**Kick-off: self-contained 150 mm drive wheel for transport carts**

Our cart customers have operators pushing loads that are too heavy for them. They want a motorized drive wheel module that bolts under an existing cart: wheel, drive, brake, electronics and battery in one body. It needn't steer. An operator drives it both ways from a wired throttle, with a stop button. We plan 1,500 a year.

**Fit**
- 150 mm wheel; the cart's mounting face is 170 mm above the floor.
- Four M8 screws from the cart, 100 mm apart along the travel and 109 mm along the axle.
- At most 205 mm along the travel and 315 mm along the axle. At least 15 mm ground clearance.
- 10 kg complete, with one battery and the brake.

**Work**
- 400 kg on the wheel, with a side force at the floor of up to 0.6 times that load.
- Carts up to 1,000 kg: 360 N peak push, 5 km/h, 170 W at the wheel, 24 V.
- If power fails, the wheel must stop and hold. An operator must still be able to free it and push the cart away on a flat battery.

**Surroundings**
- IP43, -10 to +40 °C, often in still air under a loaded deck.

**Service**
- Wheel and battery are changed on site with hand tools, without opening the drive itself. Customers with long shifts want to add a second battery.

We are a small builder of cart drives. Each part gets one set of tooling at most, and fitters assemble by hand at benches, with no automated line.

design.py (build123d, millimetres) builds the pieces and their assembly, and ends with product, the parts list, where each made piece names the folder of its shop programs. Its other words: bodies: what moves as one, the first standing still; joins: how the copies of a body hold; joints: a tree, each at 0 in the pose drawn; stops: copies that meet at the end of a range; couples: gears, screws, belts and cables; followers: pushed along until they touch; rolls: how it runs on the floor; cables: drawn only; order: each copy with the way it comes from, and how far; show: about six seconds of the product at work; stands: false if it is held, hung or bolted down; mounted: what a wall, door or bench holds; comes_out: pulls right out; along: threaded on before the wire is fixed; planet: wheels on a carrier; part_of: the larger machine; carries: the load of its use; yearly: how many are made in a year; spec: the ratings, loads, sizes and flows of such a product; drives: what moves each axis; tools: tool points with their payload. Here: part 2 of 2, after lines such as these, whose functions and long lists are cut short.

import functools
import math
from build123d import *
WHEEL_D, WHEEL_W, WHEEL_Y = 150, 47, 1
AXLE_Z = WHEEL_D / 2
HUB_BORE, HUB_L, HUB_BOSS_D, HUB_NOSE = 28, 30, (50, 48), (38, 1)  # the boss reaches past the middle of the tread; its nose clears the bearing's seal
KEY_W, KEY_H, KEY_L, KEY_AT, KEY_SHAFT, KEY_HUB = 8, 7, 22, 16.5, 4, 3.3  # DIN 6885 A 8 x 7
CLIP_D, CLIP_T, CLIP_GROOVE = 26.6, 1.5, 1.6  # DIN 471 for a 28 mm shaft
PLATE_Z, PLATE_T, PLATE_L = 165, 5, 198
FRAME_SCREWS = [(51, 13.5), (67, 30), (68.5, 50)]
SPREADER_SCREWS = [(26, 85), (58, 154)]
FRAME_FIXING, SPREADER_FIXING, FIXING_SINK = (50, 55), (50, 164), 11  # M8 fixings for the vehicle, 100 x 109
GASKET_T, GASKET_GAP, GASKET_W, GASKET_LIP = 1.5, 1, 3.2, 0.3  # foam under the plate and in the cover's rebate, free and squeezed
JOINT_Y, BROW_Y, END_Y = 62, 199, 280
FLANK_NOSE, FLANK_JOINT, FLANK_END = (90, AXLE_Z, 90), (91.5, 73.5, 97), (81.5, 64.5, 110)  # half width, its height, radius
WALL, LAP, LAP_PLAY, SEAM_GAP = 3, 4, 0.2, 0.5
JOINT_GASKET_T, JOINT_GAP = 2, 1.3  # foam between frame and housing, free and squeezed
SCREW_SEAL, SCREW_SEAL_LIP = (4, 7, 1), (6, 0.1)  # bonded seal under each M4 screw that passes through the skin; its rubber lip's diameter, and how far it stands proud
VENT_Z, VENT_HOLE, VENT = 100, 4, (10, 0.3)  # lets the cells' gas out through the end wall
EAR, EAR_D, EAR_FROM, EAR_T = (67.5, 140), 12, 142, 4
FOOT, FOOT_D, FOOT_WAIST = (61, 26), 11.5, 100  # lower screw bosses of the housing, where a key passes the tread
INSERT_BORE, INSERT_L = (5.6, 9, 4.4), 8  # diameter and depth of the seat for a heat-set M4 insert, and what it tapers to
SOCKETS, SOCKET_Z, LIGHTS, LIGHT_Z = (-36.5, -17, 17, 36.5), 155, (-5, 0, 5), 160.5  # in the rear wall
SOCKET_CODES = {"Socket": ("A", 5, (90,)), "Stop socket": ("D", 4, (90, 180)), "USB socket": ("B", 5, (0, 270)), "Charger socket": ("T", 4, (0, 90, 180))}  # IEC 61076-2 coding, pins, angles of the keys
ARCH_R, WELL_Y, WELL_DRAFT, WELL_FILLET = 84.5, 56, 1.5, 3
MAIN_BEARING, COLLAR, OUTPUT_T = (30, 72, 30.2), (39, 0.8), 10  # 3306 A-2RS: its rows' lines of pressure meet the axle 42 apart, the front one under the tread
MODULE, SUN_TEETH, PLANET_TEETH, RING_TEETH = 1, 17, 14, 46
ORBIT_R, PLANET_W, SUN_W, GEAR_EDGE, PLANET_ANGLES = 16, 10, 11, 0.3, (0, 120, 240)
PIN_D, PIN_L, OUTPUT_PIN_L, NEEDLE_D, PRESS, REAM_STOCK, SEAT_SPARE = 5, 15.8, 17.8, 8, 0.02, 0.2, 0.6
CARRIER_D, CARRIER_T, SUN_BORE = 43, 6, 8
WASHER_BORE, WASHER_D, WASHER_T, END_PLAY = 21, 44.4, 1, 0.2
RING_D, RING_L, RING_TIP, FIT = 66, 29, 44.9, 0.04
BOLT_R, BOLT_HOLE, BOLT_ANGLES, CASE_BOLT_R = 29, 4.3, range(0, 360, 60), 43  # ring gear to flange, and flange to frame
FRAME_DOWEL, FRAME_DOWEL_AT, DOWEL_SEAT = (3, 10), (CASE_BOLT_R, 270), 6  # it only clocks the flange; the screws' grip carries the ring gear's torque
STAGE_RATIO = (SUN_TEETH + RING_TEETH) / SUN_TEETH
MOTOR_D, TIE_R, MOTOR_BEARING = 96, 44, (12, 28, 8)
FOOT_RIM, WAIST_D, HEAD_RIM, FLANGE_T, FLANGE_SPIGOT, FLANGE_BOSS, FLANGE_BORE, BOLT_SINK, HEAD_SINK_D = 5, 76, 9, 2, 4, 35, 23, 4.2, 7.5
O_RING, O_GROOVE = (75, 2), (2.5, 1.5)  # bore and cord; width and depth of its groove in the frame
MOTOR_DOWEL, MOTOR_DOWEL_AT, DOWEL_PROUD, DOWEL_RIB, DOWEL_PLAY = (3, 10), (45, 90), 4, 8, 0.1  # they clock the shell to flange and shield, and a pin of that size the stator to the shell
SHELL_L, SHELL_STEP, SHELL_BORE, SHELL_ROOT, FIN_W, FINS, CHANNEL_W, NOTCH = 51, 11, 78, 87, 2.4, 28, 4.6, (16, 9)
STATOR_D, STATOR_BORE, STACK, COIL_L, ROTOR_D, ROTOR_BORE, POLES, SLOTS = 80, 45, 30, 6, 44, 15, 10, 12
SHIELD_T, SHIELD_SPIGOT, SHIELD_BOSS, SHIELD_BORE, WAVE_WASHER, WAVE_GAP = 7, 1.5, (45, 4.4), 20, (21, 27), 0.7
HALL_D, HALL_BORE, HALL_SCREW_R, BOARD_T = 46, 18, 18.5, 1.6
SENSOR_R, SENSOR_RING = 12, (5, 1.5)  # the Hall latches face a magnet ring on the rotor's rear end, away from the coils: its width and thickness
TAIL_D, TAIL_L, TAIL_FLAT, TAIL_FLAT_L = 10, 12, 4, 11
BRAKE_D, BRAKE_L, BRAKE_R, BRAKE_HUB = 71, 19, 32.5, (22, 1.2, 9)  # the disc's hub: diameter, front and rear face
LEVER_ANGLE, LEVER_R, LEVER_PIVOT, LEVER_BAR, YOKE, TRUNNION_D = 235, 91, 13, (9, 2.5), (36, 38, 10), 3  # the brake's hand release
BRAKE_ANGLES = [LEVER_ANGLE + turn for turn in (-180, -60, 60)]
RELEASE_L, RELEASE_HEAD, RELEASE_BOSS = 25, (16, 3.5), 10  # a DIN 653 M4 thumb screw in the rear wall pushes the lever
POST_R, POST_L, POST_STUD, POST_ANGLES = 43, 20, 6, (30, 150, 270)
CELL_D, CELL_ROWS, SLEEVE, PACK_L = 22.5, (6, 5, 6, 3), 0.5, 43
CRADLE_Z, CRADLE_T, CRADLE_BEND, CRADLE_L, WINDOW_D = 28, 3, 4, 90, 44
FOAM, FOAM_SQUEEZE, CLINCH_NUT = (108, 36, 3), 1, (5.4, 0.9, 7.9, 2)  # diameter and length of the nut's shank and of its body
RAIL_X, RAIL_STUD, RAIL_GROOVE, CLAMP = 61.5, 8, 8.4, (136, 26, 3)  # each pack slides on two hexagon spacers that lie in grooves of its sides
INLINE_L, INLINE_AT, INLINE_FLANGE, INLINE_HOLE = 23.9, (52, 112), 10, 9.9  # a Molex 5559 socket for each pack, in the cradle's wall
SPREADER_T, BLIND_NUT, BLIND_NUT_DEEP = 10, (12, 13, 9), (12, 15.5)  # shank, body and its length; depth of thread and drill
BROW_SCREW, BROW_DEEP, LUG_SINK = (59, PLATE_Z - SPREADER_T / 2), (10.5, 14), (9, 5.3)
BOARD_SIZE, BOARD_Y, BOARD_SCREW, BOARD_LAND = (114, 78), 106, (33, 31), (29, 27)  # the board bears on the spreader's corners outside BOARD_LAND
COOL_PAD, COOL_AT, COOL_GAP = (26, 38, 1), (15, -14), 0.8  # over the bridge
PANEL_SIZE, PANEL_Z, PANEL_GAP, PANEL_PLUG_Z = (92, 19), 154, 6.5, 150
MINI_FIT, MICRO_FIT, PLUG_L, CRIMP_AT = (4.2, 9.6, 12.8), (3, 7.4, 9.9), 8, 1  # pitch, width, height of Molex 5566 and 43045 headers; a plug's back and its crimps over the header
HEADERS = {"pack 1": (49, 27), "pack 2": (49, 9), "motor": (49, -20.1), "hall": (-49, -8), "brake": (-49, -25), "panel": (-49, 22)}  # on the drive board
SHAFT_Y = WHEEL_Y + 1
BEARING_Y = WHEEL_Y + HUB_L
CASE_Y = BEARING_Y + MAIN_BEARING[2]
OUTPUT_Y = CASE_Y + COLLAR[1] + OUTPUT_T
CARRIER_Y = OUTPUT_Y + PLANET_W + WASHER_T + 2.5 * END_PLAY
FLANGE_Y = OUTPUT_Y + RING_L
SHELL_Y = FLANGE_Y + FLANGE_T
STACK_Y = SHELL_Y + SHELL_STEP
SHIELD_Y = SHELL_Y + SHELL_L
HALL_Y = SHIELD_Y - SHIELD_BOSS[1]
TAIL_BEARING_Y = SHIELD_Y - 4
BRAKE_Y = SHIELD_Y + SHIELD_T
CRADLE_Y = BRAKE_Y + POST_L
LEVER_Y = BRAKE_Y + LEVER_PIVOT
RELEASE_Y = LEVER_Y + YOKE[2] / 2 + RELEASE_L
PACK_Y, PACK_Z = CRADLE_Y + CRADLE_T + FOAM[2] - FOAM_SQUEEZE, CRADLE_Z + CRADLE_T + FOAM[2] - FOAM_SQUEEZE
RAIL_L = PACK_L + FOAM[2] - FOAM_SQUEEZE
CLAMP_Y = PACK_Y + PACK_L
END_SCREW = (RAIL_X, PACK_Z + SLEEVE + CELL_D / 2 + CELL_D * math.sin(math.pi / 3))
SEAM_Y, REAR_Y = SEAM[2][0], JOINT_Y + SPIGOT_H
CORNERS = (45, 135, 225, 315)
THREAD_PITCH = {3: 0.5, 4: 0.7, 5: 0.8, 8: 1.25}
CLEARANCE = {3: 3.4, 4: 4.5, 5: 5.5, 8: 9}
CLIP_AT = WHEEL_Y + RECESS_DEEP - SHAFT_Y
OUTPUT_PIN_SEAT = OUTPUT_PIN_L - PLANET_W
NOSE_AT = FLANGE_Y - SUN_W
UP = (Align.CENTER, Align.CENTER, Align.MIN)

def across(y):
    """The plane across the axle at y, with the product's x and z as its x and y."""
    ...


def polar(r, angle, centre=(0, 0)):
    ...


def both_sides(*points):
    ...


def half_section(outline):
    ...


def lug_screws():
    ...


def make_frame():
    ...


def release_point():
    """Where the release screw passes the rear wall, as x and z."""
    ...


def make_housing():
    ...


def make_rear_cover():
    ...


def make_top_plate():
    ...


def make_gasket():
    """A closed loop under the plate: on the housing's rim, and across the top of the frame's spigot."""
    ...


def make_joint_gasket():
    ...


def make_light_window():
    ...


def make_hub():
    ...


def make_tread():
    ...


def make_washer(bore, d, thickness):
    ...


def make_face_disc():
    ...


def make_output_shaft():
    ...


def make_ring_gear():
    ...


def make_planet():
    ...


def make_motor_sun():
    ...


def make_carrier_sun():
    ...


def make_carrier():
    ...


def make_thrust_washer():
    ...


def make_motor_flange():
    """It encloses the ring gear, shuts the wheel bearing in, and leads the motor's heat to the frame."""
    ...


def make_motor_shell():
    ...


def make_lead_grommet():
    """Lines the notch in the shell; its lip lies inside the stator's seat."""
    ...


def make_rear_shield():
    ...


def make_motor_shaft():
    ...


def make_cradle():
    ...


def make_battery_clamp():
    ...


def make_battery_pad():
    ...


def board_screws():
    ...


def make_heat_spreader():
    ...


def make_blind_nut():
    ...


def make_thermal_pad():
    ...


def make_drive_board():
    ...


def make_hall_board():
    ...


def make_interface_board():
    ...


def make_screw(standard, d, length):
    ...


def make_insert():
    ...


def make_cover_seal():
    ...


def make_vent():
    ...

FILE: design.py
def make_screw_seal():
    (bore, d, high), (lip, proud) = SCREW_SEAL, SCREW_SEAL_LIP
    with BuildPart() as seal:
        revolve(half_section([(bore, -proud), (lip, -proud), (lip, 0), (d, 0), (d, high), (lip, high), (lip, high + proud), (bore, high + proud)]), Axis.Z)
    return seal.part


def make_clinch_nut():
    shank, deep, body, high = CLINCH_NUT
    with BuildPart() as nut:
        revolve(half_section([(4, -deep), (shank, -deep), (shank, 0), (body, 0), (body, high), (4, high)]), Axis.Z)
    return nut.part


def make_inner_ring(bore, d, width):
    return make_washer(bore, bore + 0.32 * (d - bore), width)


def make_outer_ring(bore, d, width):
    gap, land = bore + 0.32 * (d - bore) + 0.1, d - 0.3 * (d - bore)
    with BuildPart() as ring:
        revolve(half_section([(gap, 0.3), (land, 0.3), (land, 0), (d, 0), (d, width), (land, width), (land, width - 0.3), (gap, width - 0.3)]), Axis.Z)
    return ring.part


def make_o_ring():
    with BuildPart() as ring:
        Torus(sum(O_RING) / 2, O_RING[1] / 2)
    return ring.part


def make_circlip():
    with BuildPart() as clip:
        with BuildSketch():
            with Locations((-0.7, 0)):
                Circle(15.8)
            with Locations((15.6, 2.6), (15.6, -2.6)):
                Circle(2.1)
                Circle(1, mode=Mode.SUBTRACT)
            Circle(CLIP_D / 2, mode=Mode.SUBTRACT)
            Rectangle(HUB_BORE, 1.2, align=(Align.MIN, Align.CENTER), mode=Mode.SUBTRACT)
        extrude(amount=CLIP_T)
    return clip.part


def make_key():
    with BuildPart() as key:
        with BuildSketch(Plane.YZ):
            SlotOverall(KEY_L, KEY_W, rotation=90)
        extrude(amount=KEY_H)
    return key.part


def make_pin(d, length):
    with BuildPart() as pin:
        revolve(half_section([(0, 0), (d, 0, 0.3), (d, length, 0.3), (0, length)]), Axis.Z)
    return pin.part


def make_needle_cage():
    return make_washer(PIN_D + FIT, NEEDLE_D, PLANET_W)


def make_stator():
    with BuildPart() as stator:
        with BuildSketch():
            Circle(STATOR_D / 2)
            Circle(STATOR_BORE / 2, mode=Mode.SUBTRACT)
            with PolarLocations(STATOR_BORE / 2, SLOTS, 180 / SLOTS):
                Rectangle(6, 2, mode=Mode.SUBTRACT)
            with Locations((STATOR_D / 2, 0)):  # notch on the middle of a tooth of phase U
                Circle((MOTOR_DOWEL[0] + FIT) / 2, mode=Mode.SUBTRACT)
        extrude(amount=STACK)
        with BuildSketch(Plane.YZ.offset(28), mode=Mode.PRIVATE) as coil:
            with Locations((0, STACK / 2)):
                RectangleRounded(14, STACK + 2 * COIL_L, 5)
        with PolarLocations(0, SLOTS):
            add(extrude(coil.sketch, 9, mode=Mode.PRIVATE))
    return stator.part


def make_rotor():
    with BuildPart() as rotor:
        with BuildSketch():
            Circle(ROTOR_D / 2)
            Circle(ROTOR_BORE / 2, mode=Mode.SUBTRACT)
            with PolarLocations(ROTOR_D / 2, POLES):
                Rectangle(6, 1.5, mode=Mode.SUBTRACT)
        extrude(amount=STACK)
        with BuildSketch(Plane.XY.offset(STACK)):
            Circle(SENSOR_R + SENSOR_RING[0] / 2)
            Circle(SENSOR_R - SENSOR_RING[0] / 2, mode=Mode.SUBTRACT)
        extrude(amount=SENSOR_RING[1])
    return rotor.part


def make_brake_body():
    with BuildPart() as body:
        revolve(half_section([(24, 0), (BRAKE_D, 0), (BRAKE_D, 2), (BRAKE_D - 1, 2), (BRAKE_D - 1, 7), (BRAKE_D, 7), (BRAKE_D, BRAKE_L, 0.5), (24, BRAKE_L), (24, 5), (57, 5), (57, 2), (24, 2)]), Axis.Z)
        with Locations([(*polar(BRAKE_R, angle), BRAKE_L) for angle in BRAKE_ANGLES]):
            CounterBoreHole(CLEARANCE[3] / 2, 3.2, 4)
        with Locations(Location((0, 0, LEVER_PIVOT), (0, 0, LEVER_ANGLE)) * Rot(90, 0, 0)):
            with Locations((0, 0, BRAKE_D / 2), (0, 0, -BRAKE_D / 2)):
                Cylinder((TRUNNION_D + 0.1) / 2, 3 * TRUNNION_D, mode=Mode.SUBTRACT)
    return body.part


def make_brake_lever():
    """A yoke on two trunnions along y, with its arm along x."""
    (inner, outer, wide), (bar_w, bar_t) = YOKE, LEVER_BAR
    with BuildPart() as lever:
        with BuildSketch():
            Circle(outer)
            Circle(inner, mode=Mode.SUBTRACT)
            split(bisect_by=Plane.YZ.offset(-TRUNNION_D))
        extrude(amount=wide / 2, both=True)
        with BuildSketch(Plane.XY.offset(wide / 2)):
            with Locations((LEVER_R / 2, 0)):
                SlotCenterToCenter(LEVER_R, bar_w)
            Circle(inner, mode=Mode.SUBTRACT)
        extrude(amount=-bar_t)
        with Locations((0, inner - 1.5, 0), (0, 1.5 - inner, 0)):
            Cylinder(TRUNNION_D / 2, 5, rotation=(90, 0, 0))
    return lever.part


def make_release_screw():
    d, high = RELEASE_HEAD
    with BuildPart() as screw:
        revolve(half_section([(0, -RELEASE_L), (4, -RELEASE_L, 0.8), (4, 0), (d, 0, 0.4), (d, high, 0.4), (0, high)]), Axis.Z)
        with PolarLocations(d / 2, 24):  # knurl
            Box(0.6, 0.6, high, rotation=(0, 0, 45), align=UP, mode=Mode.SUBTRACT)
    return screw.part


def make_brake_disc():
    hub, front, rear = BRAKE_HUB
    with BuildPart() as disc:
        revolve(half_section([(0, front), (hub, front), (hub, 2.05), (56, 2.05), (56, 4.95), (hub, 4.95), (hub, rear), (0, rear)]), Axis.Z)
        with BuildSketch():
            Circle(TAIL_D / 2)
            with Locations((TAIL_FLAT + 0.02, 0)):
                Rectangle(TAIL_D, TAIL_D, align=(Align.MIN, Align.CENTER), mode=Mode.SUBTRACT)
        extrude(amount=BRAKE_L, mode=Mode.SUBTRACT)
    return disc.part


def make_post(length, stud):
    with BuildPart() as post:
        with BuildSketch():
            RegularPolygon(3.5, 6, major_radius=False)
        extrude(amount=length)
        Cylinder(2, stud, align=(Align.CENTER, Align.CENTER, Align.MAX))
        with Locations((0, 0, length)):
            Hole(2, 9)
    return post.part


def cell_centres():
    return [((k - (count - 1) / 2) * CELL_D, SLEEVE + CELL_D / 2 + row * CELL_D * math.sin(math.pi / 3)) for row, count in enumerate(CELL_ROWS) for k in range(count)]


def pack_outline():
    """The holder round the cells, grooved beside the short second row."""
    rows = [[c for c in cell_centres() if c[1] == z] for z in sorted({z for _, z in cell_centres()})]
    side = [rows[k][-1] for k in (0, 2, 3)]
    with BuildSketch() as outline:
        Polygon(*side, *((-x, z) for x, z in side[::-1]), align=None)
        offset(amount=CELL_D / 2 + SLEEVE)
        with Locations(both_sides((RAIL_X + RAIL_GROOVE, END_SCREW[1] - PACK_Z))):
            SlotCenterToCenter(2 * RAIL_GROOVE, RAIL_GROOVE, mode=Mode.SUBTRACT)
    return outline.sketch


def make_battery_pack():
    with BuildPart() as pack:
        with BuildSketch(across(0.4)):
            add(pack_outline())
        extrude(amount=0.8 - PACK_L)
        with BuildSketch(Plane.XZ):
            with Locations(cell_centres()):
                Circle(CELL_D / 2 - 1.5)
        extrude(amount=-PACK_L)
    return pack.part


def make_header(family, columns):
    pitch, width, height = family
    with BuildPart() as header:
        Box(width, pitch * columns + 1.2, height, align=UP)
        with Locations((0, 0, height - 7)):
            Box(width - 1.6, pitch * columns - 0.4, 7, align=UP, mode=Mode.SUBTRACT)
        with Locations((width / 2, 0, height - 2)):  # catch
            Box(1.2, 3.4, 1.4, align=(Align.MIN, Align.CENTER, Align.CENTER))
    return header.part


def make_inline_socket():
    side = MINI_FIT[0] + 0.6
    with BuildPart() as socket:
        add(make_header((*MINI_FIT[:2], INLINE_L), 2))
        with BuildSketch(Plane.YZ):  # flange and barb on each side
            for corners in ([(0, 0), (2, 0), (2, 1.2), (0, 1.2)], [(0, -CRADLE_T - 3), (0.7, -CRADLE_T), (0, -CRADLE_T)]):
                Polygon(*((side + y, INLINE_FLANGE + z) for y, z in corners), align=None)
            mirror(about=Plane.YZ)
        extrude(amount=3, both=True)
    return socket.part


def make_plug(family, columns):
    pitch, width, height = family
    with BuildPart() as plug:
        with Locations((0, 0, height - 7)):
            Box(width - 1.6, pitch * columns - 0.4, 7, align=UP)
        with Locations((0, 0, height)):
            Box(width, pitch * columns + 1.2, PLUG_L, align=UP)
        with Locations((0, 0, height + CRIMP_AT)):
            Box(width - 1.6, pitch * columns - 0.4, PLUG_L, align=UP, mode=Mode.SUBTRACT)
        with BuildSketch(Plane.XZ):  # latch
            Polygon(*((width / 2 + x, height + z) for x, z in ((0, 3), (0, 1.5), (1.4, 1.5), (1.4, -2.8), (0.6, -2.8), (1.6, -4.5), (2.4, -4.5), (2.4, 7), (1.4, 7), (1.4, 3))), align=None)
        extrude(amount=1.7, both=True)
    return plug.part


def socket_pins(count):
    return [*(polar(2.5, angle) for angle in CORNERS), (0, 0)][:count]


def make_socket(name):
    _, pins, keys = SOCKET_CODES[name]
    with BuildPart() as socket:
        revolve(half_section([(0, -PANEL_GAP), (10, -PANEL_GAP), (10, -3), (14, -3), (14, 0), (12, 0), (12, 13, 0.5), (10, 13), (10, 6), (0, 6)]), Axis.Z)
        with Locations([(x, y, 6) for x, y in socket_pins(pins)]):
            Cylinder(0.5, 6, align=UP)
        with Locations([(*polar(4.7, angle), 6) for angle in keys]):
            Cylinder(0.7, 6.5, align=UP)
    return socket.part


def make_socket_nut():
    with BuildPart() as nut:
        with BuildSketch():
            RegularPolygon(7, 6, major_radius=False)
            Circle(6, mode=Mode.SUBTRACT)
        extrude(amount=2.5)
    return nut.part


def make_light():
    with BuildPart() as light:
        revolve(half_section([(0, 0), (3.8, 0), (3.8, 1), (3, 1), (3, 5.16, 1), (0, 5.16)]), Axis.Z)
        Box(3, 0.5, 4, align=(Align.CENTER, Align.CENTER, Align.MAX))
    return light.part


# ---------------------------------------------------------------- places

def on_axle(y, r=0, angle=0, spin=0):
    """A piece's z along the axle at y, r off the axle; angle 270 is straight up."""
    return Location((0, y, AXLE_Z), (-90, 0, 0)) * Rot(0, 0, angle) * Pos(r, 0, 0) * Rot(0, 0, spin)


def rearward(x, y, z):
    return Location((x, y, z), (-90, 0, 0))


def forward(x, y, z):
    return Location((x, y, z), (90, 0, 0))


def planet_places(y):
    return [on_axle(y, ORBIT_R, angle, 180 + (0.5 + angle * SUN_TEETH / 360) * 360 / PLANET_TEETH) for angle in PLANET_ANGLES]


PLANET_YS = (OUTPUT_Y + END_PLAY, CARRIER_Y + CARRIER_T + END_PLAY)
BOARD_AT = Location((0, BOARD_Y, PLATE_Z - SPREADER_T), (0, 180, 0))
PANEL_AT = forward(0, BROW_Y - WALL - PANEL_GAP, PANEL_Z)
INLINE_PLACES = [rearward(-x, CRADLE_Y + CRADLE_T - INLINE_FLANGE, z) * Rot(0, 0, -90) for x, z in both_sides(INLINE_AT)]
LEVER_AT = on_axle(LEVER_Y, 0, LEVER_ANGLE)
SCREW_SEATS = {name: [place(x, y, z) for x, z in both_sides(point)] for name, place, y, point in (
    ("foot", forward, WELL_Y, FOOT), ("housing", rearward, BROW_Y, BROW_SCREW), ("ear", rearward, SEAM_Y + EAR_T, EAR), ("end", rearward, END_Y - SCREW_SEAL[2], END_SCREW))}
PANEL_PLUG_AT = PANEL_AT * Pos(0, PANEL_PLUG_Z - PANEL_Z, BOARD_T) * Rot(0, 0, -90)


def header_at(name):
    x, y = HEADERS[name]
    return BOARD_AT * Pos(x, y, BOARD_T) * Rot(0, 0, 0 if x > 0 else 180)


if __name__ == "__main__":
    planet, cage, thrust_washer, pin = make_planet(), make_needle_cage(), make_thrust_washer(), functools.cache(make_pin)
    motor_inner, motor_outer = make_inner_ring(*MOTOR_BEARING), make_outer_ring(*MOTOR_BEARING)
    motor_ys = (SHELL_Y, TAIL_BEARING_Y)
    insert, post, rail, nut, light, pad = make_insert(), make_post(POST_L, POST_STUD), make_post(RAIL_L, RAIL_STUD), make_socket_nut(), make_light(), make_battery_pad()
    screw, blind_nut, clinch_nut, pack_plug = functools.cache(make_screw), make_blind_nut(), make_clinch_nut(), make_plug(MINI_FIT, 2)
    screw_seal, over_seal, inline_socket = make_screw_seal(), Pos(0, 0, SCREW_SEAL[2]), make_inline_socket()
    release_x, release_z = release_point()
    socket_places = [rearward(x, BROW_Y - WALL, SOCKET_Z) for x in SOCKETS]
    assembly = Compound(children=[
        Location() * make_frame(),  # Frame-1
        Location() * make_housing(),  # Housing-1
        Location() * make_rear_cover(),  # Rear cover-1
        Location() * make_cover_seal(),  # Cover seal-1
        forward(0, END_Y - WALL, VENT_Z) * make_vent(),  # Vent-1
        Pos(0, 0, PLATE_Z) * make_top_plate(),  # Top plate-1
        Pos(0, 0, PLATE_Z - GASKET_T) * make_gasket(),  # Gasket-1
        forward(0, JOINT_Y - JOINT_GAP + JOINT_GASKET_T, 0) * make_joint_gasket(),  # Joint gasket-1
        *[Pos(x, y, PLATE_Z + PLATE_T) * screw("ISO10642", 5, 16) for x, y in both_sides(*FRAME_SCREWS)],  # Plate screw
        *[Pos(x, y, PLATE_Z + PLATE_T) * screw("ISO10642", 5, 14) for x, y in both_sides(*SPREADER_SCREWS)],  # Spreader screw
        on_axle(WHEEL_Y) * make_hub(),  # Hub-1
        on_axle(WHEEL_Y) * make_tread(),  # Tread-1
        on_axle(WHEEL_Y) * make_face_disc(),  # Face disc-1
        on_axle(SHAFT_Y) * make_output_shaft(),  # Output shaft-1
        on_axle(SHAFT_Y + KEY_AT, HUB_BORE / 2 - KEY_SHAFT) * make_key(),  # Key-1
        on_axle(SHAFT_Y + CLIP_AT - CLIP_T) * make_circlip(),  # Circlip-1
        on_axle(BEARING_Y) * make_inner_ring(*MAIN_BEARING),  # Wheel bearing inner ring-1
        on_axle(BEARING_Y) * make_outer_ring(*MAIN_BEARING),  # Wheel bearing outer ring-1
        on_axle(OUTPUT_Y) * make_ring_gear(),  # Ring gear-1
        *[on_axle(OUTPUT_Y, BOLT_R, angle) * Rot(180, 0, 0) * screw("ISO4762", 4, 35) for angle in BOLT_ANGLES],  # Ring screw
        *[place * planet for y in PLANET_YS for place in planet_places(y)],  # Planet
        *[place * cage for y in PLANET_YS for place in planet_places(y)],  # Needle cage
        *[on_axle(OUTPUT_Y - OUTPUT_PIN_SEAT, ORBIT_R, angle) * pin(PIN_D, OUTPUT_PIN_L) for angle in PLANET_ANGLES],  # Output pin
        *[on_axle(CARRIER_Y + CARRIER_T + PLANET_W - PIN_L, ORBIT_R, angle) * pin(PIN_D, PIN_L) for angle in PLANET_ANGLES],  # Planet pin
        *[on_axle(y - WASHER_T) * thrust_washer for y in (CARRIER_Y, FLANGE_Y)],  # Thrust washer
        on_axle(CARRIER_Y) * make_carrier(),  # Carrier-1
        on_axle(CARRIER_Y - SUN_W) * make_carrier_sun(),  # Carrier sun-1
        on_axle(NOSE_AT) * make_motor_sun(),  # Motor sun-1
        on_axle(CASE_Y) * make_motor_flange(),  # Motor flange-1
        on_axle(REAR_Y - O_GROOVE[1] / 2) * make_o_ring(),  # O-ring-1
        on_axle(REAR_Y - DOWEL_SEAT, *FRAME_DOWEL_AT) * pin(*FRAME_DOWEL),  # Frame dowel-1
        *[on_axle(SHELL_Y - BOLT_SINK, CASE_BOLT_R, angle) * screw("ISO4762", 4, 45) for angle in BOLT_ANGLES],  # Gearbox screw
        *[on_axle(y, *MOTOR_DOWEL_AT) * pin(*MOTOR_DOWEL) for y in (SHELL_Y + DOWEL_PROUD - MOTOR_DOWEL[1], SHIELD_Y - DOWEL_PROUD)],  # Motor dowel
        on_axle(STACK_Y, STATOR_D / 2) * pin(MOTOR_DOWEL[0], STACK),  # Stator pin-1
        on_axle(NOSE_AT) * make_motor_shaft(),  # Motor shaft-1
        *[on_axle(y) * motor_inner for y in motor_ys],  # Motor bearing inner ring
        *[on_axle(y) * motor_outer for y in motor_ys],  # Motor bearing outer ring
        on_axle(TAIL_BEARING_Y + MOTOR_BEARING[2] - 0.1) * make_washer(*WAVE_WASHER, WAVE_GAP + 0.2),  # Wave washer-1
        on_axle(STACK_Y) * make_rotor(),  # Rotor-1
        on_axle(STACK_Y) * make_stator(),  # Stator-1
        on_axle(SHELL_Y) * make_motor_shell(),  # Motor shell-1
        on_axle(SHIELD_Y - NOTCH[1]) * make_lead_grommet(),  # Lead grommet-1
        on_axle(HALL_Y) * make_rear_shield(),  # Rear shield-1
        *[on_axle(BRAKE_Y, TIE_R, angle) * screw("ISO4762", 4, 65) for angle in CORNERS],  # Tie screw
        forward(0, HALL_Y, AXLE_Z) * make_hall_board(),  # Hall board-1
        *[forward(x, HALL_Y - BOARD_T, AXLE_Z) * screw("ISO7045", 3, 8) for x in (HALL_SCREW_R, -HALL_SCREW_R)],  # Hall screw
        on_axle(BRAKE_Y) * make_brake_body(),  # Brake body-1
        on_axle(BRAKE_Y) * make_brake_disc(),  # Brake disc-1
        LEVER_AT * make_brake_lever(),  # Brake lever-1
        rearward(release_x, RELEASE_Y, release_z) * make_release_screw(),  # Release screw-1
        *[on_axle(BRAKE_Y + BRAKE_L - 4, BRAKE_R, angle) * screw("ISO4762", 3, 20) for angle in BRAKE_ANGLES],  # Brake screw
        *[on_axle(BRAKE_Y, POST_R, angle, 30) * post for angle in POST_ANGLES],  # Post
        Pos(0, CRADLE_Y, CRADLE_Z) * make_cradle(),  # Cradle-1
        *[forward(x, CRADLE_Y, z) * clinch_nut for x, z in both_sides(END_SCREW)],  # Clinch nut
        *[on_axle(CRADLE_Y + CRADLE_T, POST_R, angle) * screw("ISO10642", 4, 10) for angle in POST_ANGLES],  # Cradle screw
        *[Pos(0, PACK_Y + PACK_L / 2 + bay * PACK_L, CRADLE_Z + CRADLE_T) * pad for bay in (0, 1)],  # Battery pad
        rearward(0, CRADLE_Y + CRADLE_T, END_SCREW[1]) * pad,  # Battery pad-3
        forward(0, END_Y - WALL, END_SCREW[1]) * pad,  # Battery pad-4
        Pos(0, PACK_Y, PACK_Z) * make_battery_pack(),  # Battery pack-1
        *[rearward(x, y, z) * rail for y in (CLAMP_Y - RAIL_L, CLAMP_Y + CLAMP[2]) for x, z in both_sides(END_SCREW)],  # Battery rail
        rearward(0, CLAMP_Y, END_SCREW[1]) * make_battery_clamp(),  # Battery clamp-1
        *[Pos(x, y, PLATE_Z - LUG_SINK[1]) * screw("ISO4762", 5, 16) for x, y in lug_screws()],  # Lug screw
        Pos(0, 0, PLATE_Z - SPREADER_T) * make_heat_spreader(),  # Heat spreader-1
        *[Pos(x, y, PLATE_Z - SPREADER_T) * blind_nut for x, y in both_sides(SPREADER_FIXING)],  # Blind nut
        BOARD_AT * Pos(*COOL_AT, -COOL_GAP) * make_thermal_pad(),  # Thermal pad-1
        BOARD_AT * make_drive_board(),  # Drive board-1
        *[BOARD_AT * Pos(x, y, BOARD_T) * screw("ISO7045", 3, 8) for x, y in board_screws()],  # Board screw
        *[header_at(name) * make_header(MINI_FIT, 2) for name in ("pack 1", "pack 2")],  # Battery header
        *[place * pack_plug for place in (header_at("pack 1"), header_at("pack 2"), INLINE_PLACES[0] * Pos(0, 0, INLINE_L - MINI_FIT[2]))],  # Battery plug
        *[place * inline_socket for place in INLINE_PLACES],  # Inline socket
        header_at("motor") * make_header(MINI_FIT, 4),  # Motor header-1
        header_at("motor") * make_plug(MINI_FIT, 4),  # Motor plug-1
        header_at("hall") * make_header(MICRO_FIT, 3),  # Hall header-1
        header_at("hall") * make_plug(MICRO_FIT, 3),  # Hall plug-1
        header_at("brake") * make_header(MICRO_FIT, 2),  # Brake header-1
        header_at("brake") * make_plug(MICRO_FIT, 2),  # Brake plug-1
        *[place * make_header(MICRO_FIT, 7) for place in (header_at("panel"), PANEL_PLUG_AT)],  # Interface header
        *[place * make_plug(MICRO_FIT, 7) for place in (header_at("panel"), PANEL_PLUG_AT)],  # Interface plug
        PANEL_AT * make_interface_board(),  # Interface board-1
        socket_places[0] * make_socket("Socket"),  # Socket-1
        socket_places[1] * make_socket("Stop socket"),  # Stop socket-1
        socket_places[2] * make_socket("USB socket"),  # USB socket-1
        socket_places[3] * make_socket("Charger socket"),  # Charger socket-1
        *[rearward(x, BROW_Y, SOCKET_Z) * nut for x in SOCKETS],  # Socket nut
        *[rearward(x, BROW_Y - WALL - PANEL_GAP + 4, LIGHT_Z) * light for x in LIGHTS],  # Status light
        rearward(0, BROW_Y, LIGHT_Z) * make_light_window(),  # Light window-1
        *[rearward(x, SEAM_Y, z) * insert for x, z in both_sides(EAR)],  # Insert
        *[forward(x, REAR_Y, z) * insert for x, z in both_sides(FOOT)],  # Insert
        rearward(release_x, BROW_Y, release_z) * insert,  # Insert-5
        *[seat * screw_seal for pair in SCREW_SEATS.values() for seat in pair],  # Sealing washer
        *[seat * over_seal * screw("ISO4762", 4, 16) for seat in SCREW_SEATS["foot"]],  # Foot screw
        *[seat * over_seal * screw("ISO4762", 4, 12) for seat in SCREW_SEATS["housing"]],  # Housing screw
        *[seat * over_seal * screw("ISO4762", 4, 12) for seat in SCREW_SEATS["ear"]],  # Ear screw
        *[seat * over_seal * screw("ISO7045", 4, 10) for seat in SCREW_SEATS["end"]],  # End screw
    ])


def copies(name, first, last=None):
    return [f"{name}-{k}" for k in (range(first, last + 1) if last else range(1, first + 1))]


def made(folder, material, finish, **more):
    return {"folder": folder, "material": material, "finish": finish, **more}


def bought(name, material, finish, grams, **more):
    return {"bought": name, "material": material, "finish": finish, "grams": grams, **more}


def thread(male, d, pitch, start, end):
    return {"male": male, "d": d, "pitch": pitch, "from": [0, 0, start], "to": [0, 0, end]}


def put(names, way, travel, **more):
    return {"put": names.split(", ") if isinstance(names, str) else names, "from": way, "travel": travel, **more}


def spot(place, *point):
    return list((place * Pos(*point)).position)


def lead(d, colour, *points):
    return {"d": d, "finish": f"{colour} rubber", "through": [["frame", list(at), list(way)] for at, way in points]}


def into_plug(place, family, way, row=0, column=0):
    """Where a wire enters a plug, and its crimp; row and column count in pitches from the plug's middle."""
    return [(spot(place, row * family[0], column * family[0], family[2] + over), way) for over in (PLUG_L, CRIMP_AT)]


def plug_end(name, family, row=0, column=0):
    return into_plug(header_at(name), family, ABOVE, row, column)

def pack_leads(d, colour, row, column):
    """One core from the pack to its plug, and from each bay's socket to the drive board."""
    x, y, z = spot(INLINE_PLACES[0], row * MINI_FIT[0], -column * MINI_FIT[0], INLINE_L + PLUG_L)
    near, far = (spot(place, row * MINI_FIT[0], -column * MINI_FIT[0], 0) for place in INLINE_PLACES)
    across_x, top, bundle = x + INLINE_AT[0], PACK_Z + cell_centres()[-1][1] + CELL_D / 2 + SLEEVE + d / 2, 2.4 * (row + 2 * column)
    return [lead(d, colour, ((x, y - PLUG_L + CRIMP_AT, z), REAR), ((x, y, z), REAR), ((-38, y + 13 + bundle, top + 2), (1, 0, 0.1)), ((-22 + bundle, y + 1, top), FRONT)),
            lead(d, colour, (near, FRONT), ((x, 152, z + 2), (0, -1, 0.1)), *plug_end("pack 1", MINI_FIT, row, column)),
            lead(d, colour, (far, FRONT), ((36, 160 + bundle, 123), (-0.9, -0.1, 0.4)), ((0, 159 + bundle, 129), (-1, 0, 0)), ((-36 + across_x, 142, 118 + bundle), (-0.3, -1, -0.1)),
                 *plug_end("pack 2", MINI_FIT, row, column))]


def stator_lead(d, colour, x, y, row, column):
    """From the coils, out through the grommet at x and y, to the motor's plug."""
    return lead(d, colour, ((x, y, AXLE_Z + 37), ABOVE), ((x, y, AXLE_Z + 48), ABOVE), ((x - 7, y - 8, 133 + 2.3 * row), (-0.65, -0.75, 0)),
                ((-40 - 4 * row, 97 + 4 * column, 119), (-0.6, -0.75, -0.1)), *plug_end("motor", MINI_FIT, row, column))


def brake_lead(row, column, colour):
    return lead(1.5, colour, ((33.4 - 0.7 * column, BRAKE_Y + 13 + 3 * row, AXLE_Z + 12 + 2 * column), (0.94, 0, 0.34)), ((58 + 3 * row, SHIELD_Y, 88 + 2 * column), (0, -1, -0.2)),
                ((60 + 3 * row, 98, 82 + 2 * column), (0, -1, 0.2)), *plug_end("brake", MICRO_FIT, row, column))


FRONT, REAR, ABOVE, BELOW = [0, -1, 0], [0, 1, 0], [0, 0, 1], [0, 0, -1]
PAYLOAD, PEAK_TORQUE = 400, 27
MOTOR = "frameless brushless motor 80 x 30, 12 slots and 10 poles, 24 V 200 W at 2430 rpm, 0.08 N m/A, 0.12 ohm, 0.8 N m rated, 2.5 N m peak, with a thermistor in the winding and a ten-pole ferrite commutation ring on the rotor"
BRAKE = "spring-applied disc brake 24 V 10 W, 3.2 N m, 71 x 19, with a self-returning hand release lever and its microswitch"
RIBBON_Y = STACK_Y + STACK + COIL_L + 1.7
WHEEL_BEARING = "sealed double-row angular contact ball bearing 3306 A-2RS, 30 x 72 x 30.2, C 41.5 kN, C0 29 kN"
RELEASE_OUT, RELEASE_TURN = (round((y - BROW_Y) / THREAD_PITCH[4] * 360) for y in (RELEASE_Y - RELEASE_L - 0.5, RELEASE_Y))

product = {
    "name": "Self-contained 150 mm drive wheel",
    "yearly": 1500,
    "part_of": "transport cart",
    "stands": False,
    "mounted": ["Top plate-1"],
    "pieces": {
        "Frame": made("frame", "ductile iron", "black paint"),
        "Housing": made("housing", "PC-ABS V0", "#1c1c1e plastic"),
        "Rear cover": made("rear_cover", "PC-ABS V0", "#1c1c1e plastic"),
        "Top plate": made("top_plate", "aluminium 6061-T6", "aluminium"),
        "Gasket": made("gasket", "foam", "black rubber"),
        "Joint gasket": made("joint_gasket", "foam", "black rubber"),
        "Light window": made("light_window", "PET", "clear"),
        "Hub": made("hub", "ductile iron", "#b4b4b2 paint"),
        "Tread": made("tread", "rubber", "#dc9c28 plastic"),
        "Face disc": made("face_disc", "aluminium 5052-H32", "#a4a4a2 paint"),
        "Output shaft": made("output_shaft", "alloy steel 42CrMo4", "steel"),
        "Ring gear": made("ring_gear", "case-hardening steel 16MnCr5", "steel"),
        "Planet": made("planet", "case-hardening steel 16MnCr5", "steel"),
        "Carrier": made("carrier", "alloy steel 42CrMo4", "steel"),
        "Carrier sun": made("carrier_sun", "case-hardening steel 16MnCr5", "steel"),
        "Motor sun": made("motor_sun", "case-hardening steel 16MnCr5", "steel"),
        "Thrust washer": made("thrust_washer", "spring steel", "steel"),
        "Motor flange": made("motor_flange", "aluminium 6061-T6", "aluminium"),
        "Motor shell": made("motor_shell", "aluminium 6063-T6", "aluminium"),
        "Lead grommet": made("lead_grommet", "rubber EPDM", "black rubber"),
        "Rear shield": made("rear_shield", "aluminium 6061-T6", "aluminium"),
        "Motor shaft": made("motor_shaft", "steel C45", "steel"),
        "Cradle": made("cradle", "aluminium 5052-H32", "aluminium"),
        "Battery clamp": made("battery_clamp", "aluminium 5052-H32", "aluminium"),
        "Battery pad": made("battery_pad", "foam", "dark grey rubber"),
        "Heat spreader": made("heat_spreader", "aluminium 6061-T6", "aluminium"),
        "Blind nut": made("blind_nut", "free-cutting steel 11SMnPb30", "zinc steel"),
        "Thermal pad": made("thermal_pad", "silicone", "#8fa8c8 rubber"),  # a soft gap filler of 3 W/m K
        "Drive board": made("drive_board", "FR4", "green plastic"),
        "Hall board": made("hall_board", "FR4", "green plastic"),
        "Interface board": made("interface_board", "FR4", "green plastic"),
        "Stator": bought(MOTOR, "copper", "copper", 740),
        "Rotor": bought(MOTOR, "steel", "blackened steel", 295),
        "Brake body": bought(BRAKE, "steel", "zinc steel", 370),
        "Brake disc": bought(BRAKE, "steel", "dark grey plastic", 30),
        "Brake lever": bought(BRAKE, "steel", "zinc steel", 30),
        "Release screw": bought("knurled thumb screw DIN 653 M4x25, with a sealing and locking patch", "stainless steel 303", "steel", 7.5, threads=[thread(True, 4, 0.7, 0, -RELEASE_L)]),
        "Battery pack": bought("NiMH battery pack 24 V 3 Ah, 20 sub-C cells in a grooved holder, with thermistor and resettable fuse", "steel", "#2f7a46 plastic", 1150),
        "Wheel bearing inner ring": bought(WHEEL_BEARING, "steel", "steel", 150),
        "Wheel bearing outer ring": bought(WHEEL_BEARING, "steel", "steel", 370),
        "Motor bearing inner ring": {"bought": "BEARING 6001", "grams": 6},  # these too are sealed, 2RS
        "Motor bearing outer ring": {"bought": "BEARING 6001", "grams": 16},
        "Needle cage": bought("needle roller cage K 5x8x10", "steel", "steel", 1),
        **{name: bought(f"hardened and ground roller DIN 5402-3 5 x {length} G2, sort 0/-2, 60 HRC", "steel", "steel", grams) for name, length, grams in (("Planet pin", PIN_L, 2.4), ("Output pin", OUTPUT_PIN_L, 2.7))},
        "Frame dowel": {"bought": "ISO2338 3x10"},
        "Motor dowel": {"bought": "ISO2338 3x10"},
        "Stator pin": {"bought": "ISO2338 3x30"},
        "Key": bought("parallel key DIN 6885 A 8x7x22", "steel", "steel", 9),
        "Circlip": bought("circlip DIN 471 28x1.5", "spring steel", "blackened steel", 2.9, flexible=True),
        "Wave washer": bought("bearing preload wave washer 21 x 27 x 0.3, 60 N", "spring steel", "blackened steel", 0.5, flexible=True),
        "O-ring": {"bought": "ORING 75x2"},
        "Cover seal": bought("self-adhesive closed-cell EPDM foam strip 1.5 x 1.5, cut to length", "foam", "black rubber", 0.5),
        "Vent": bought("self-adhesive vent 10 x 0.3, PTFE membrane on a PET backing, IP67", "PET", "white plastic", 0.05),  # membrane, backing and adhesive ring are one piece here
        "Post": bought("hexagon spacer M4 x 20, male 6 and female 9", "steel", "zinc steel", 6, threads=[thread(True, 4, 0.7, 0, -POST_STUD), thread(False, 4, 0.7, POST_L, POST_L - 9)]),
        "Clinch nut": {"bought": "CLINCH M4"},
        "Battery rail": bought("hexagon spacer M4 x 45, male 8 and female 9", "steel", "zinc steel", 14, threads=[thread(True, 4, 0.7, 0, -RAIL_STUD), thread(False, 4, 0.7, RAIL_L, RAIL_L - 9)]),
        "Battery header": bought("Molex Mini-Fit Jr. header 2 x 2, 13 A a pin", "PA6", "white plastic", 2),
        "Battery plug": bought("Molex Mini-Fit Jr. keyed plug 2 x 2", "PA6", "white plastic", 2),
        "Inline socket": bought("Molex Mini-Fit Jr. 5559 panel housing 2 x 2, 13 A a pin", "PA6", "white plastic", 3),
        "Motor header": bought("Molex Mini-Fit Jr. header 2 x 4, 13 A a pin", "PA6", "white plastic", 3),
        "Motor plug": bought("Molex Mini-Fit Jr. keyed plug 2 x 4", "PA6", "white plastic", 3),
        "Hall header": bought("Molex Micro-Fit header 2 x 3", "PA6", "black plastic", 1),
        "Hall plug": bought("Molex Micro-Fit keyed plug 2 x 3", "PA6", "black plastic", 1),
        "Brake header": bought("Molex Micro-Fit header 2 x 2", "PA6", "black plastic", 0.5),
        "Brake plug": bought("Molex Micro-Fit keyed plug 2 x 2", "PA6", "black plastic", 0.5),
        "Interface header": bought("Molex Micro-Fit header 2 x 7, 5 A a pin", "PA6", "black plastic", 2),
        "Interface plug": bought("Molex Micro-Fit keyed plug 2 x 7", "PA6", "black plastic", 2),
        **{name: bought(f"M12 panel connector IEC 61076-2, {code}-coded, {pins} pins, 4 A, IP67 with panel seal, for boards", "brass", "nickel", 9, threads=[thread(True, 12, 1, 0, 12.5)])
           for name, (code, pins, _) in SOCKET_CODES.items()},
        "Socket nut": bought("panel nut M12x1, 14 across flats", "brass", "nickel", 1.2, threads=[thread(False, 12, 1, 0, 2.5)]),
        "Status light": {"bought": "LED 3", "finish": "green plastic"},
        "Insert": bought("heat-set insert M4 x 8, knurl 6.3 for a 5.6 hole", "brass", "brass", 1, threads=[thread(False, 4, 0.7, 0, -INSERT_L)]),  # the knurl, which melts into the boss, is not drawn
        "Sealing washer": bought("bonded seal M4, 4 x 7 x 1, NBR lip in a steel ring", "rubber NBR", "zinc steel", 0.12),  # the steel ring carries the screw's load; ring and lip are one piece here
        # Every screw has a nylon locking patch on its thread, and the spreader's screws a sealing coat under the head; neither is drawn
        "Plate screw": {"bought": "ISO10642 M5x16", "finish": "zinc steel"},
        "Spreader screw": {"bought": "ISO10642 M5x14", "finish": "zinc steel"},
        "Gearbox screw": {"bought": "ISO4762 M4x45"},
        "Ring screw": {"bought": "ISO4762 M4x35"},
        "Lug screw": {"bought": "ISO4762 M5x16"},
        "Tie screw": {"bought": "ISO4762 M4x65"},
        "Hall screw": {"bought": "ISO7045 M3x8"},
        "Board screw": {"bought": "ISO7045 M3x8"},
        "Brake screw": {"bought": "ISO4762 M3x20"},
        "Cradle screw": {"bought": "ISO10642 M4x10"},
        "Foot screw": {"bought": "ISO4762 M4x16", "finish": "zinc steel"},
        "Housing screw": {"bought": "ISO4762 M4x12", "finish": "zinc steel"},
        "Ear screw": {"bought": "ISO4762 M4x12", "finish": "blackened steel"},
        "End screw": {"bought": "ISO7045 M4x10"},
    },
    "bodies": {
        "frame": ["Frame-1"],
        "wheel": ["Hub-1", "Tread-1", "Face disc-1", "Output shaft-1", "Key-1", "Circlip-1", "Wheel bearing inner ring-1", *copies("Output pin", 3)],
        "carrier": ["Carrier-1", "Carrier sun-1", "Thrust washer-1", *copies("Planet pin", 3)],  # the washer floats between carrier and planets
        "rotor": ["Motor shaft-1", "Rotor-1", "Motor sun-1", "Brake disc-1", *copies("Motor bearing inner ring", 2)],
        **{f"planet {k}": [f"Planet-{k}", f"Needle cage-{k}"] for k in range(1, 7)},
        "brake lever": ["Brake lever-1"],
        "release": ["Release screw-1"],
    },
    "joins": [
        ["Tread-1", "Hub-1", "overmould"], ["Face disc-1", "Hub-1", "glue"], ["Key-1", "Output shaft-1", "press"], ["Circlip-1", "Output shaft-1", "snap"],
        ["Wheel bearing inner ring-1", "Output shaft-1", "press"],
        *[[pin, "Output shaft-1", "press"] for pin in copies("Output pin", 3)], *[[pin, "Carrier-1", "press"] for pin in copies("Planet pin", 3)],
        ["Frame dowel-1", "Frame-1", "press"], ["Motor dowel-1", "Motor flange-1", "press"], ["Motor dowel-2", "Rear shield-1", "press"],
        ["Carrier sun-1", "Carrier-1", "press"], ["Motor sun-1", "Motor shaft-1", "press"], ["Rotor-1", "Motor shaft-1", "press"],
        ["Motor bearing inner ring-1", "Motor shaft-1", "press"],
        ["Stator-1", "Motor shell-1", "glue"], ["Stator pin-1", "Stator-1", "glue"],
        ["Gasket-1", "Top plate-1", "glue"], ["Joint gasket-1", "Frame-1", "glue"], ["Light window-1", "Housing-1", "glue"],  # self-adhesive, as are the next three and the pads
        ["Thermal pad-1", "Heat spreader-1", "glue"], ["Cover seal-1", "Rear cover-1", "glue"], ["Vent-1", "Rear cover-1", "glue"],
        *[[insert, "Housing-1", "press"] for insert in copies("Insert", 5)],  # melted in with a hot tip
        *[[nut, "Heat spreader-1", "press"] for nut in copies("Blind nut", 2)],
        *[[nut, "Cradle-1", "press"] for nut in copies("Clinch nut", 2)],
        *[[pad, "Cradle-1", "glue"] for pad in copies("Battery pad", 3)], ["Battery pad-4", "Rear cover-1", "glue"],
        *[[socket, "Cradle-1", "snap"] for socket in copies("Inline socket", 2)], ["Battery plug-3", "Inline socket-1", "snap"],
        *[[header, "Drive board-1", "solder"] for header in [*copies("Battery header", 2), "Motor header-1", "Hall header-1", "Brake header-1", "Interface header-1"]],
        *[[part, "Interface board-1", "solder"] for part in [*(f"{name}-1" for name in SOCKET_CODES), *copies("Status light", 3), "Interface header-2"]],
        *[[f"{kind} plug-{k}", f"{kind} header-{k}", "snap"] for kind, k in (("Battery", 1), ("Battery", 2), ("Motor", 1), ("Hall", 1), ("Brake", 1), ("Interface", 1), ("Interface", 2))],
    ],
    "joints": [
        *[{"name": name, "type": "hinge", "on": "frame", "moves": name, "at": [0, y, AXLE_Z], "axis": REAR} for name, y in (("wheel", BEARING_Y + MAIN_BEARING[2] / 2), ("carrier", CARRIER_Y), ("rotor", STACK_Y))],
        *[{"name": f"planet {3 * stage + k + 1}", "type": "hinge", "on": on, "moves": f"planet {3 * stage + k + 1}", "at": spot(place, 0, 0, PLANET_W / 2), "axis": REAR}
          for stage, on in enumerate(("wheel", "carrier")) for k, place in enumerate(planet_places(PLANET_YS[stage]))],
        {"name": "release", "type": "screw", "on": "frame", "moves": "release", "at": [release_point()[0], BROW_Y, release_point()[1]], "axis": FRONT, "pitch": THREAD_PITCH[4], "range": [RELEASE_OUT, RELEASE_TURN], "comes_out": True},
        {"name": "brake lever", "type": "hinge", "on": "frame", "moves": "brake lever", "at": spot(LEVER_AT, 0, 0, 0), "axis": list(LEVER_AT.y_axis.direction), "range": [0, 3.2]},
    ],
    "stops": [{"joint": "release", "at": RELEASE_TURN, "between": ["Release screw-1", "Insert-5"]}],
    "followers": [{"joint": "brake lever", "between": ["Brake lever-1", "Release screw-1"], "toward": -1}],
    "couples": [
        *[{"follows": f"planet {k}", "drive": "wheel", "ratio": -RING_TEETH / PLANET_TEETH, "between": [f"Planet-{k}", "Ring gear-1"], "planet": True} for k in (1, 2, 3)],
        {"follows": "carrier", "drive": "wheel", "ratio": STAGE_RATIO, "between": ["Carrier sun-1", "Planet-1"], "planet": True},
        *[{"follows": f"planet {k}", "drive": "carrier", "ratio": -RING_TEETH / PLANET_TEETH, "between": [f"Planet-{k}", "Ring gear-1"], "planet": True} for k in (4, 5, 6)],
        {"follows": "rotor", "drive": "carrier", "ratio": STAGE_RATIO, "between": ["Motor sun-1", "Planet-4"], "planet": True},
    ],
    "drives": [{"joint": "wheel", "by": ["Stator-1", "Rotor-1"], "rated": 9, "peak": PEAK_TORQUE, "speed": 1062, "brake": True}],
    "rolls": {"along": [1, 0, 0], "wheels": [["wheel", "Tread-1"]], "driven_by": "wheel"},
    "tools": [{"on": "Top plate-1", "at": [0, WHEEL_Y + WHEEL_W / 2, PLATE_Z + PLATE_T], "payload_kg": PAYLOAD}],
    "carries": [{"on": ["Tread-1"], "newtons": round(9.81 * PAYLOAD), "way": ABOVE}],
    # Rails: 24 V, 9 A rated and 13 A peak, from one or two packs through a 15 A blade fuse on the drive board. The throttle's button or the charger's voltage turns on a transistor
    #   switch, which the controller holds until the next press or until the pack is down to 20 V. Behind it: 12 V 0.5 A from a step-down converter for the gate drivers, Hall sensors
    #   and stop loop; 3.3 V 0.1 A from a regulator for the controller, throttle and lights. The charger feeds 1.8 A through a 3 A fuse and a diode on the interface board, then the
    #   charge switch; a bridge in its plug shuts the gate drivers down and keeps the brake on.
    # Motor: six-transistor bridge on the drive board, two 16 AWG leads a phase. 9 A gives 9 N m at the wheel and takes 21.7 V at 5 km/h; 26 A gives 27 N m. The controller can float
    #   each phase, and reads the shunt both ways. Braking charges the pack; over 30 A or 32 V its comparators float the bridge, and the brake takes over.
    # Brake: two transistors in series on the drive board, 0.4 A, two leads. With no power, seven turns of the thumb screw in the rear wall lift it, and the cart can be pushed;
    #   the lever's microswitch (controller input, two leads) then bars the drive.
    # Hall sensors: controller inputs, five-way ribbon. Winding thermistor: controller input, the two thin leads of the motor's plug. Pack thermistor: the thin lead of the pack's plug.
    # Throttle, stop button, USB and charger: four M12 sockets, each of its own coding, then the fourteen-core interface cable. The throttle gives 0.47 to 2.83 V, with rest in the
    #   middle; anything else is a broken lead and stops the wheel. Opening either of the stop button's two loops slows the wheel, then shuts the gate drivers down and drops the brake.
    # There is no fan: the motor's 20 W go through the flange to the frame. The cradle comes with its two pack leads in their sockets, and the drive board's plugs go in before the housing is fitted.
    "cables": [
        *pack_leads(2.2, "red", 0.5, 0.5), *pack_leads(2.2, "black", -0.5, 0.5), *pack_leads(1.2, "white", -0.5, -0.5),
        *[stator_lead(2.2, colour, 2.4 * k, SHIELD_Y - 5.2 + 2.3 * row, row, k + 0.5) for k, colour in ((-1, "yellow"), (0, "green"), (1, "blue")) for row in (-0.5, 0.5)],
        *[stator_lead(1, "white", -4.6, SHIELD_Y - 5.2 + 2.3 * row, row, -1.5) for row in (-0.5, 0.5)],
        brake_lead(0.5, 0.5, "red"), brake_lead(0.5, -0.5, "black"), brake_lead(-0.5, 0.5, "white"), brake_lead(-0.5, -0.5, "white"),
        lead(1, "grey", ((0, HALL_Y - BOARD_T, AXLE_Z + HALL_D / 2), (0, 0.6, 0.8)), ((0, RIBBON_Y, AXLE_Z + 30), ABOVE), ((0, RIBBON_Y, AXLE_Z + 47), ABOVE), ((9, RIBBON_Y + 2, 128), (1, 0.1, 0)),
             ((60, 135, 112), (0.2, -1, -0.2)), ((52, 108, 120), (-0.3, -1, 0.3)), *plug_end("hall", MICRO_FIT)),
        lead(4.5, "black", *into_plug(header_at("panel"), MICRO_FIT, BELOW)[::-1], ((33, 129, 118.5), (-0.95, 0.3, 0)), ((11, 140, 132), (-0.6, 0.45, 0.65)),
             *into_plug(PANEL_PLUG_AT, MICRO_FIT, REAR)),
    ],
    "order": [
        {"put": ["Frame-1"]},
        put("Frame dowel-1", REAR, 15),
        put("Joint gasket-1", REAR, 35),
        {"group": "output", "steps": [{"put": ["Output shaft-1"]}, put(copies("Output pin", 3), REAR, 12), put("Wheel bearing inner ring-1, Wheel bearing outer ring-1", FRONT, 65), put("Key-1", [1, 0, 0], 10)]},
        put("@output", REAR, 70),
        put(copies("Needle cage", 3), REAR, 35),
        put(copies("Planet", 3), REAR, 35),
        put("Thrust washer-1", REAR, 25),
        {"group": "first carrier", "steps": [{"put": ["Carrier-1"]}, put("Carrier sun-1", FRONT, 10), put(copies("Planet pin", 3), REAR, 10)]},
        put("@first carrier", REAR, 35),
        put(copies("Needle cage", 4, 6), REAR, 15),
        put(copies("Planet", 4, 6), REAR, 15),
        put("Thrust washer-2", REAR, 10),
        put("O-ring-1", REAR, 45),
        {"group": "flange", "steps": [{"put": ["Motor flange-1"]}, put("Motor dowel-1", REAR, 15), put("Ring gear-1", FRONT, 45), put(copies("Ring screw", 6), FRONT, 50)]},
        put("@flange", REAR, 45),
        put(copies("Gearbox screw", 6), REAR, 60),
        {"group": "rotor", "steps": [{"put": ["Motor shaft-1"]}, put("Rotor-1", REAR, 65), put("Motor bearing inner ring-1, Motor bearing outer ring-1", FRONT, 30), put("Motor sun-1", FRONT, 15)]},
        put("@rotor", REAR, 30),
        {"group": "stator", "steps": [{"put": ["Motor shell-1"]}, put("Stator-1", REAR, 55), put("Stator pin-1", REAR, 45), put("Lead grommet-1", REAR, 15)]},
        put("@stator", REAR, 80),
        {"group": "shield", "steps": [{"put": ["Rear shield-1"]}, put("Motor dowel-2", FRONT, 12), put("Wave washer-1", FRONT, 15), put("Motor bearing inner ring-2, Motor bearing outer ring-2", FRONT, 15),
                                      put("Hall board-1", FRONT, 10), put(copies("Hall screw", 2), FRONT, 12)]},
        put("@shield", REAR, 35),
        put(copies("Tie screw", 4), REAR, 75),
        put("Brake body-1, Brake disc-1, Brake lever-1", REAR, 20),
        put(copies("Brake screw", 3), REAR, 30),
        put(copies("Post", 3), REAR, 25),
        {"group": "drive", "steps": [{"put": ["Drive board-1"]}, put([*copies("Battery header", 2), "Motor header-1", "Hall header-1", "Brake header-1", "Interface header-1"], BELOW, 10)]},
        {"group": "spreader", "steps": [{"put": ["Heat spreader-1"]}, put(copies("Blind nut", 2), BELOW, 15), put("Thermal pad-1", BELOW, 10), put("@drive", BELOW, 10), put(copies("Board screw", 4), BELOW, 25)]},
        put("@spreader", ABOVE, 35),
        put(copies("Lug screw", 4), ABOVE, 25),
        {"group": "cradle", "steps": [{"put": ["Cradle-1"]}, put(copies("Clinch nut", 2), FRONT, 10), put(copies("Battery pad", 2), ABOVE, 10), put([*copies("Battery rail", 2), *copies("Inline socket", 2)], REAR, 20)]},
        put("@cradle", REAR, 30),
        put(copies("Cradle screw", 3), REAR, 15),
        {"put": [*copies("Battery plug", 2), "Motor plug-1"], "path": [[0, 0, -22], [-60, 0, 0]]},
        {"put": ["Hall plug-1", "Brake plug-1", "Interface plug-1"], "path": [[0, 0, -22], [60, 0, 0]]},
        {"group": "panel", "steps": [{"put": ["Interface board-1"]}, put([*(f"{name}-1" for name in SOCKET_CODES), *copies("Status light", 3)], REAR, 10), put("Interface header-2", FRONT, 10)]},
        {"group": "housing", "steps": [{"put": ["Housing-1"]}, put([*copies("Insert", 2), "Insert-5"], REAR, 12), put(copies("Insert", 3, 4), FRONT, 12),
                                       {"put": ["@panel"], "path": [[0, -20, 0], [0, 0, 30]]}, put(copies("Socket nut", 4), REAR, 15), put("Light window-1", REAR, 15)]},
        {"put": ["@housing"], "path": [[0, 40, 0], [0, 0, -6], [0, 185, 0]]},
        put(copies("Sealing washer", 2), FRONT, 60),
        put(copies("Foot screw", 2), FRONT, 65),
        put(copies("Sealing washer", 3, 4), REAR, 10),
        put(copies("Housing screw", 2), REAR, 15),
        put("Release screw-1", REAR, 30),
        {"put": ["Interface plug-2"], "path": [[0, -15, 0], [0, 0, 25]]},
        {"group": "lid", "steps": [{"put": ["Top plate-1"]}, put("Gasket-1", BELOW, 10)]},
        put("@lid", ABOVE, 15),
        put([*copies("Plate screw", 6), *copies("Spreader screw", 4)], ABOVE, 20),
        put("Battery pad-3", REAR, 10),
        put("Battery pack-1", REAR, 90),
        put("Battery clamp-1", REAR, 45),
        put(copies("Battery rail", 3, 4), REAR, 15),
        put("Battery plug-3", REAR, 15),
        {"group": "cover", "steps": [{"put": ["Rear cover-1"]}, put("Cover seal-1", FRONT, 90), put("Vent-1, Battery pad-4", FRONT, 170)]},
        put("@cover", REAR, 170),
        put(copies("Sealing washer", 5, 8), REAR, 15),
        put([*copies("Ear screw", 2), *copies("End screw", 2)], REAR, 25),
        {"group": "wheel", "steps": [{"put": ["Hub-1"]}, put("Tread-1", FRONT, 50), put("Face disc-1", FRONT, 10)]},  # the tread is moulded on the hub, not pushed on
        put("@wheel", FRONT, 55),
        put("Circlip-1", FRONT, 10),
    ],
    "show": [{"move": {"wheel": 360}, "seconds": 3}, {"move": {"wheel": 0}, "seconds": 3}],
    "spec": {"size": [2 * FLANK_JOINT[0], END_Y, PLATE_Z + PLATE_T], "grams": 10000, "volts": 24, "watts": 170, "ip": 43,
             "mates": [["Frame-1", "M8"], ["Blind nut-1", "M8"]], "loads": [{"joint": "wheel", "newton_metres": PEAK_TORQUE}]},
}
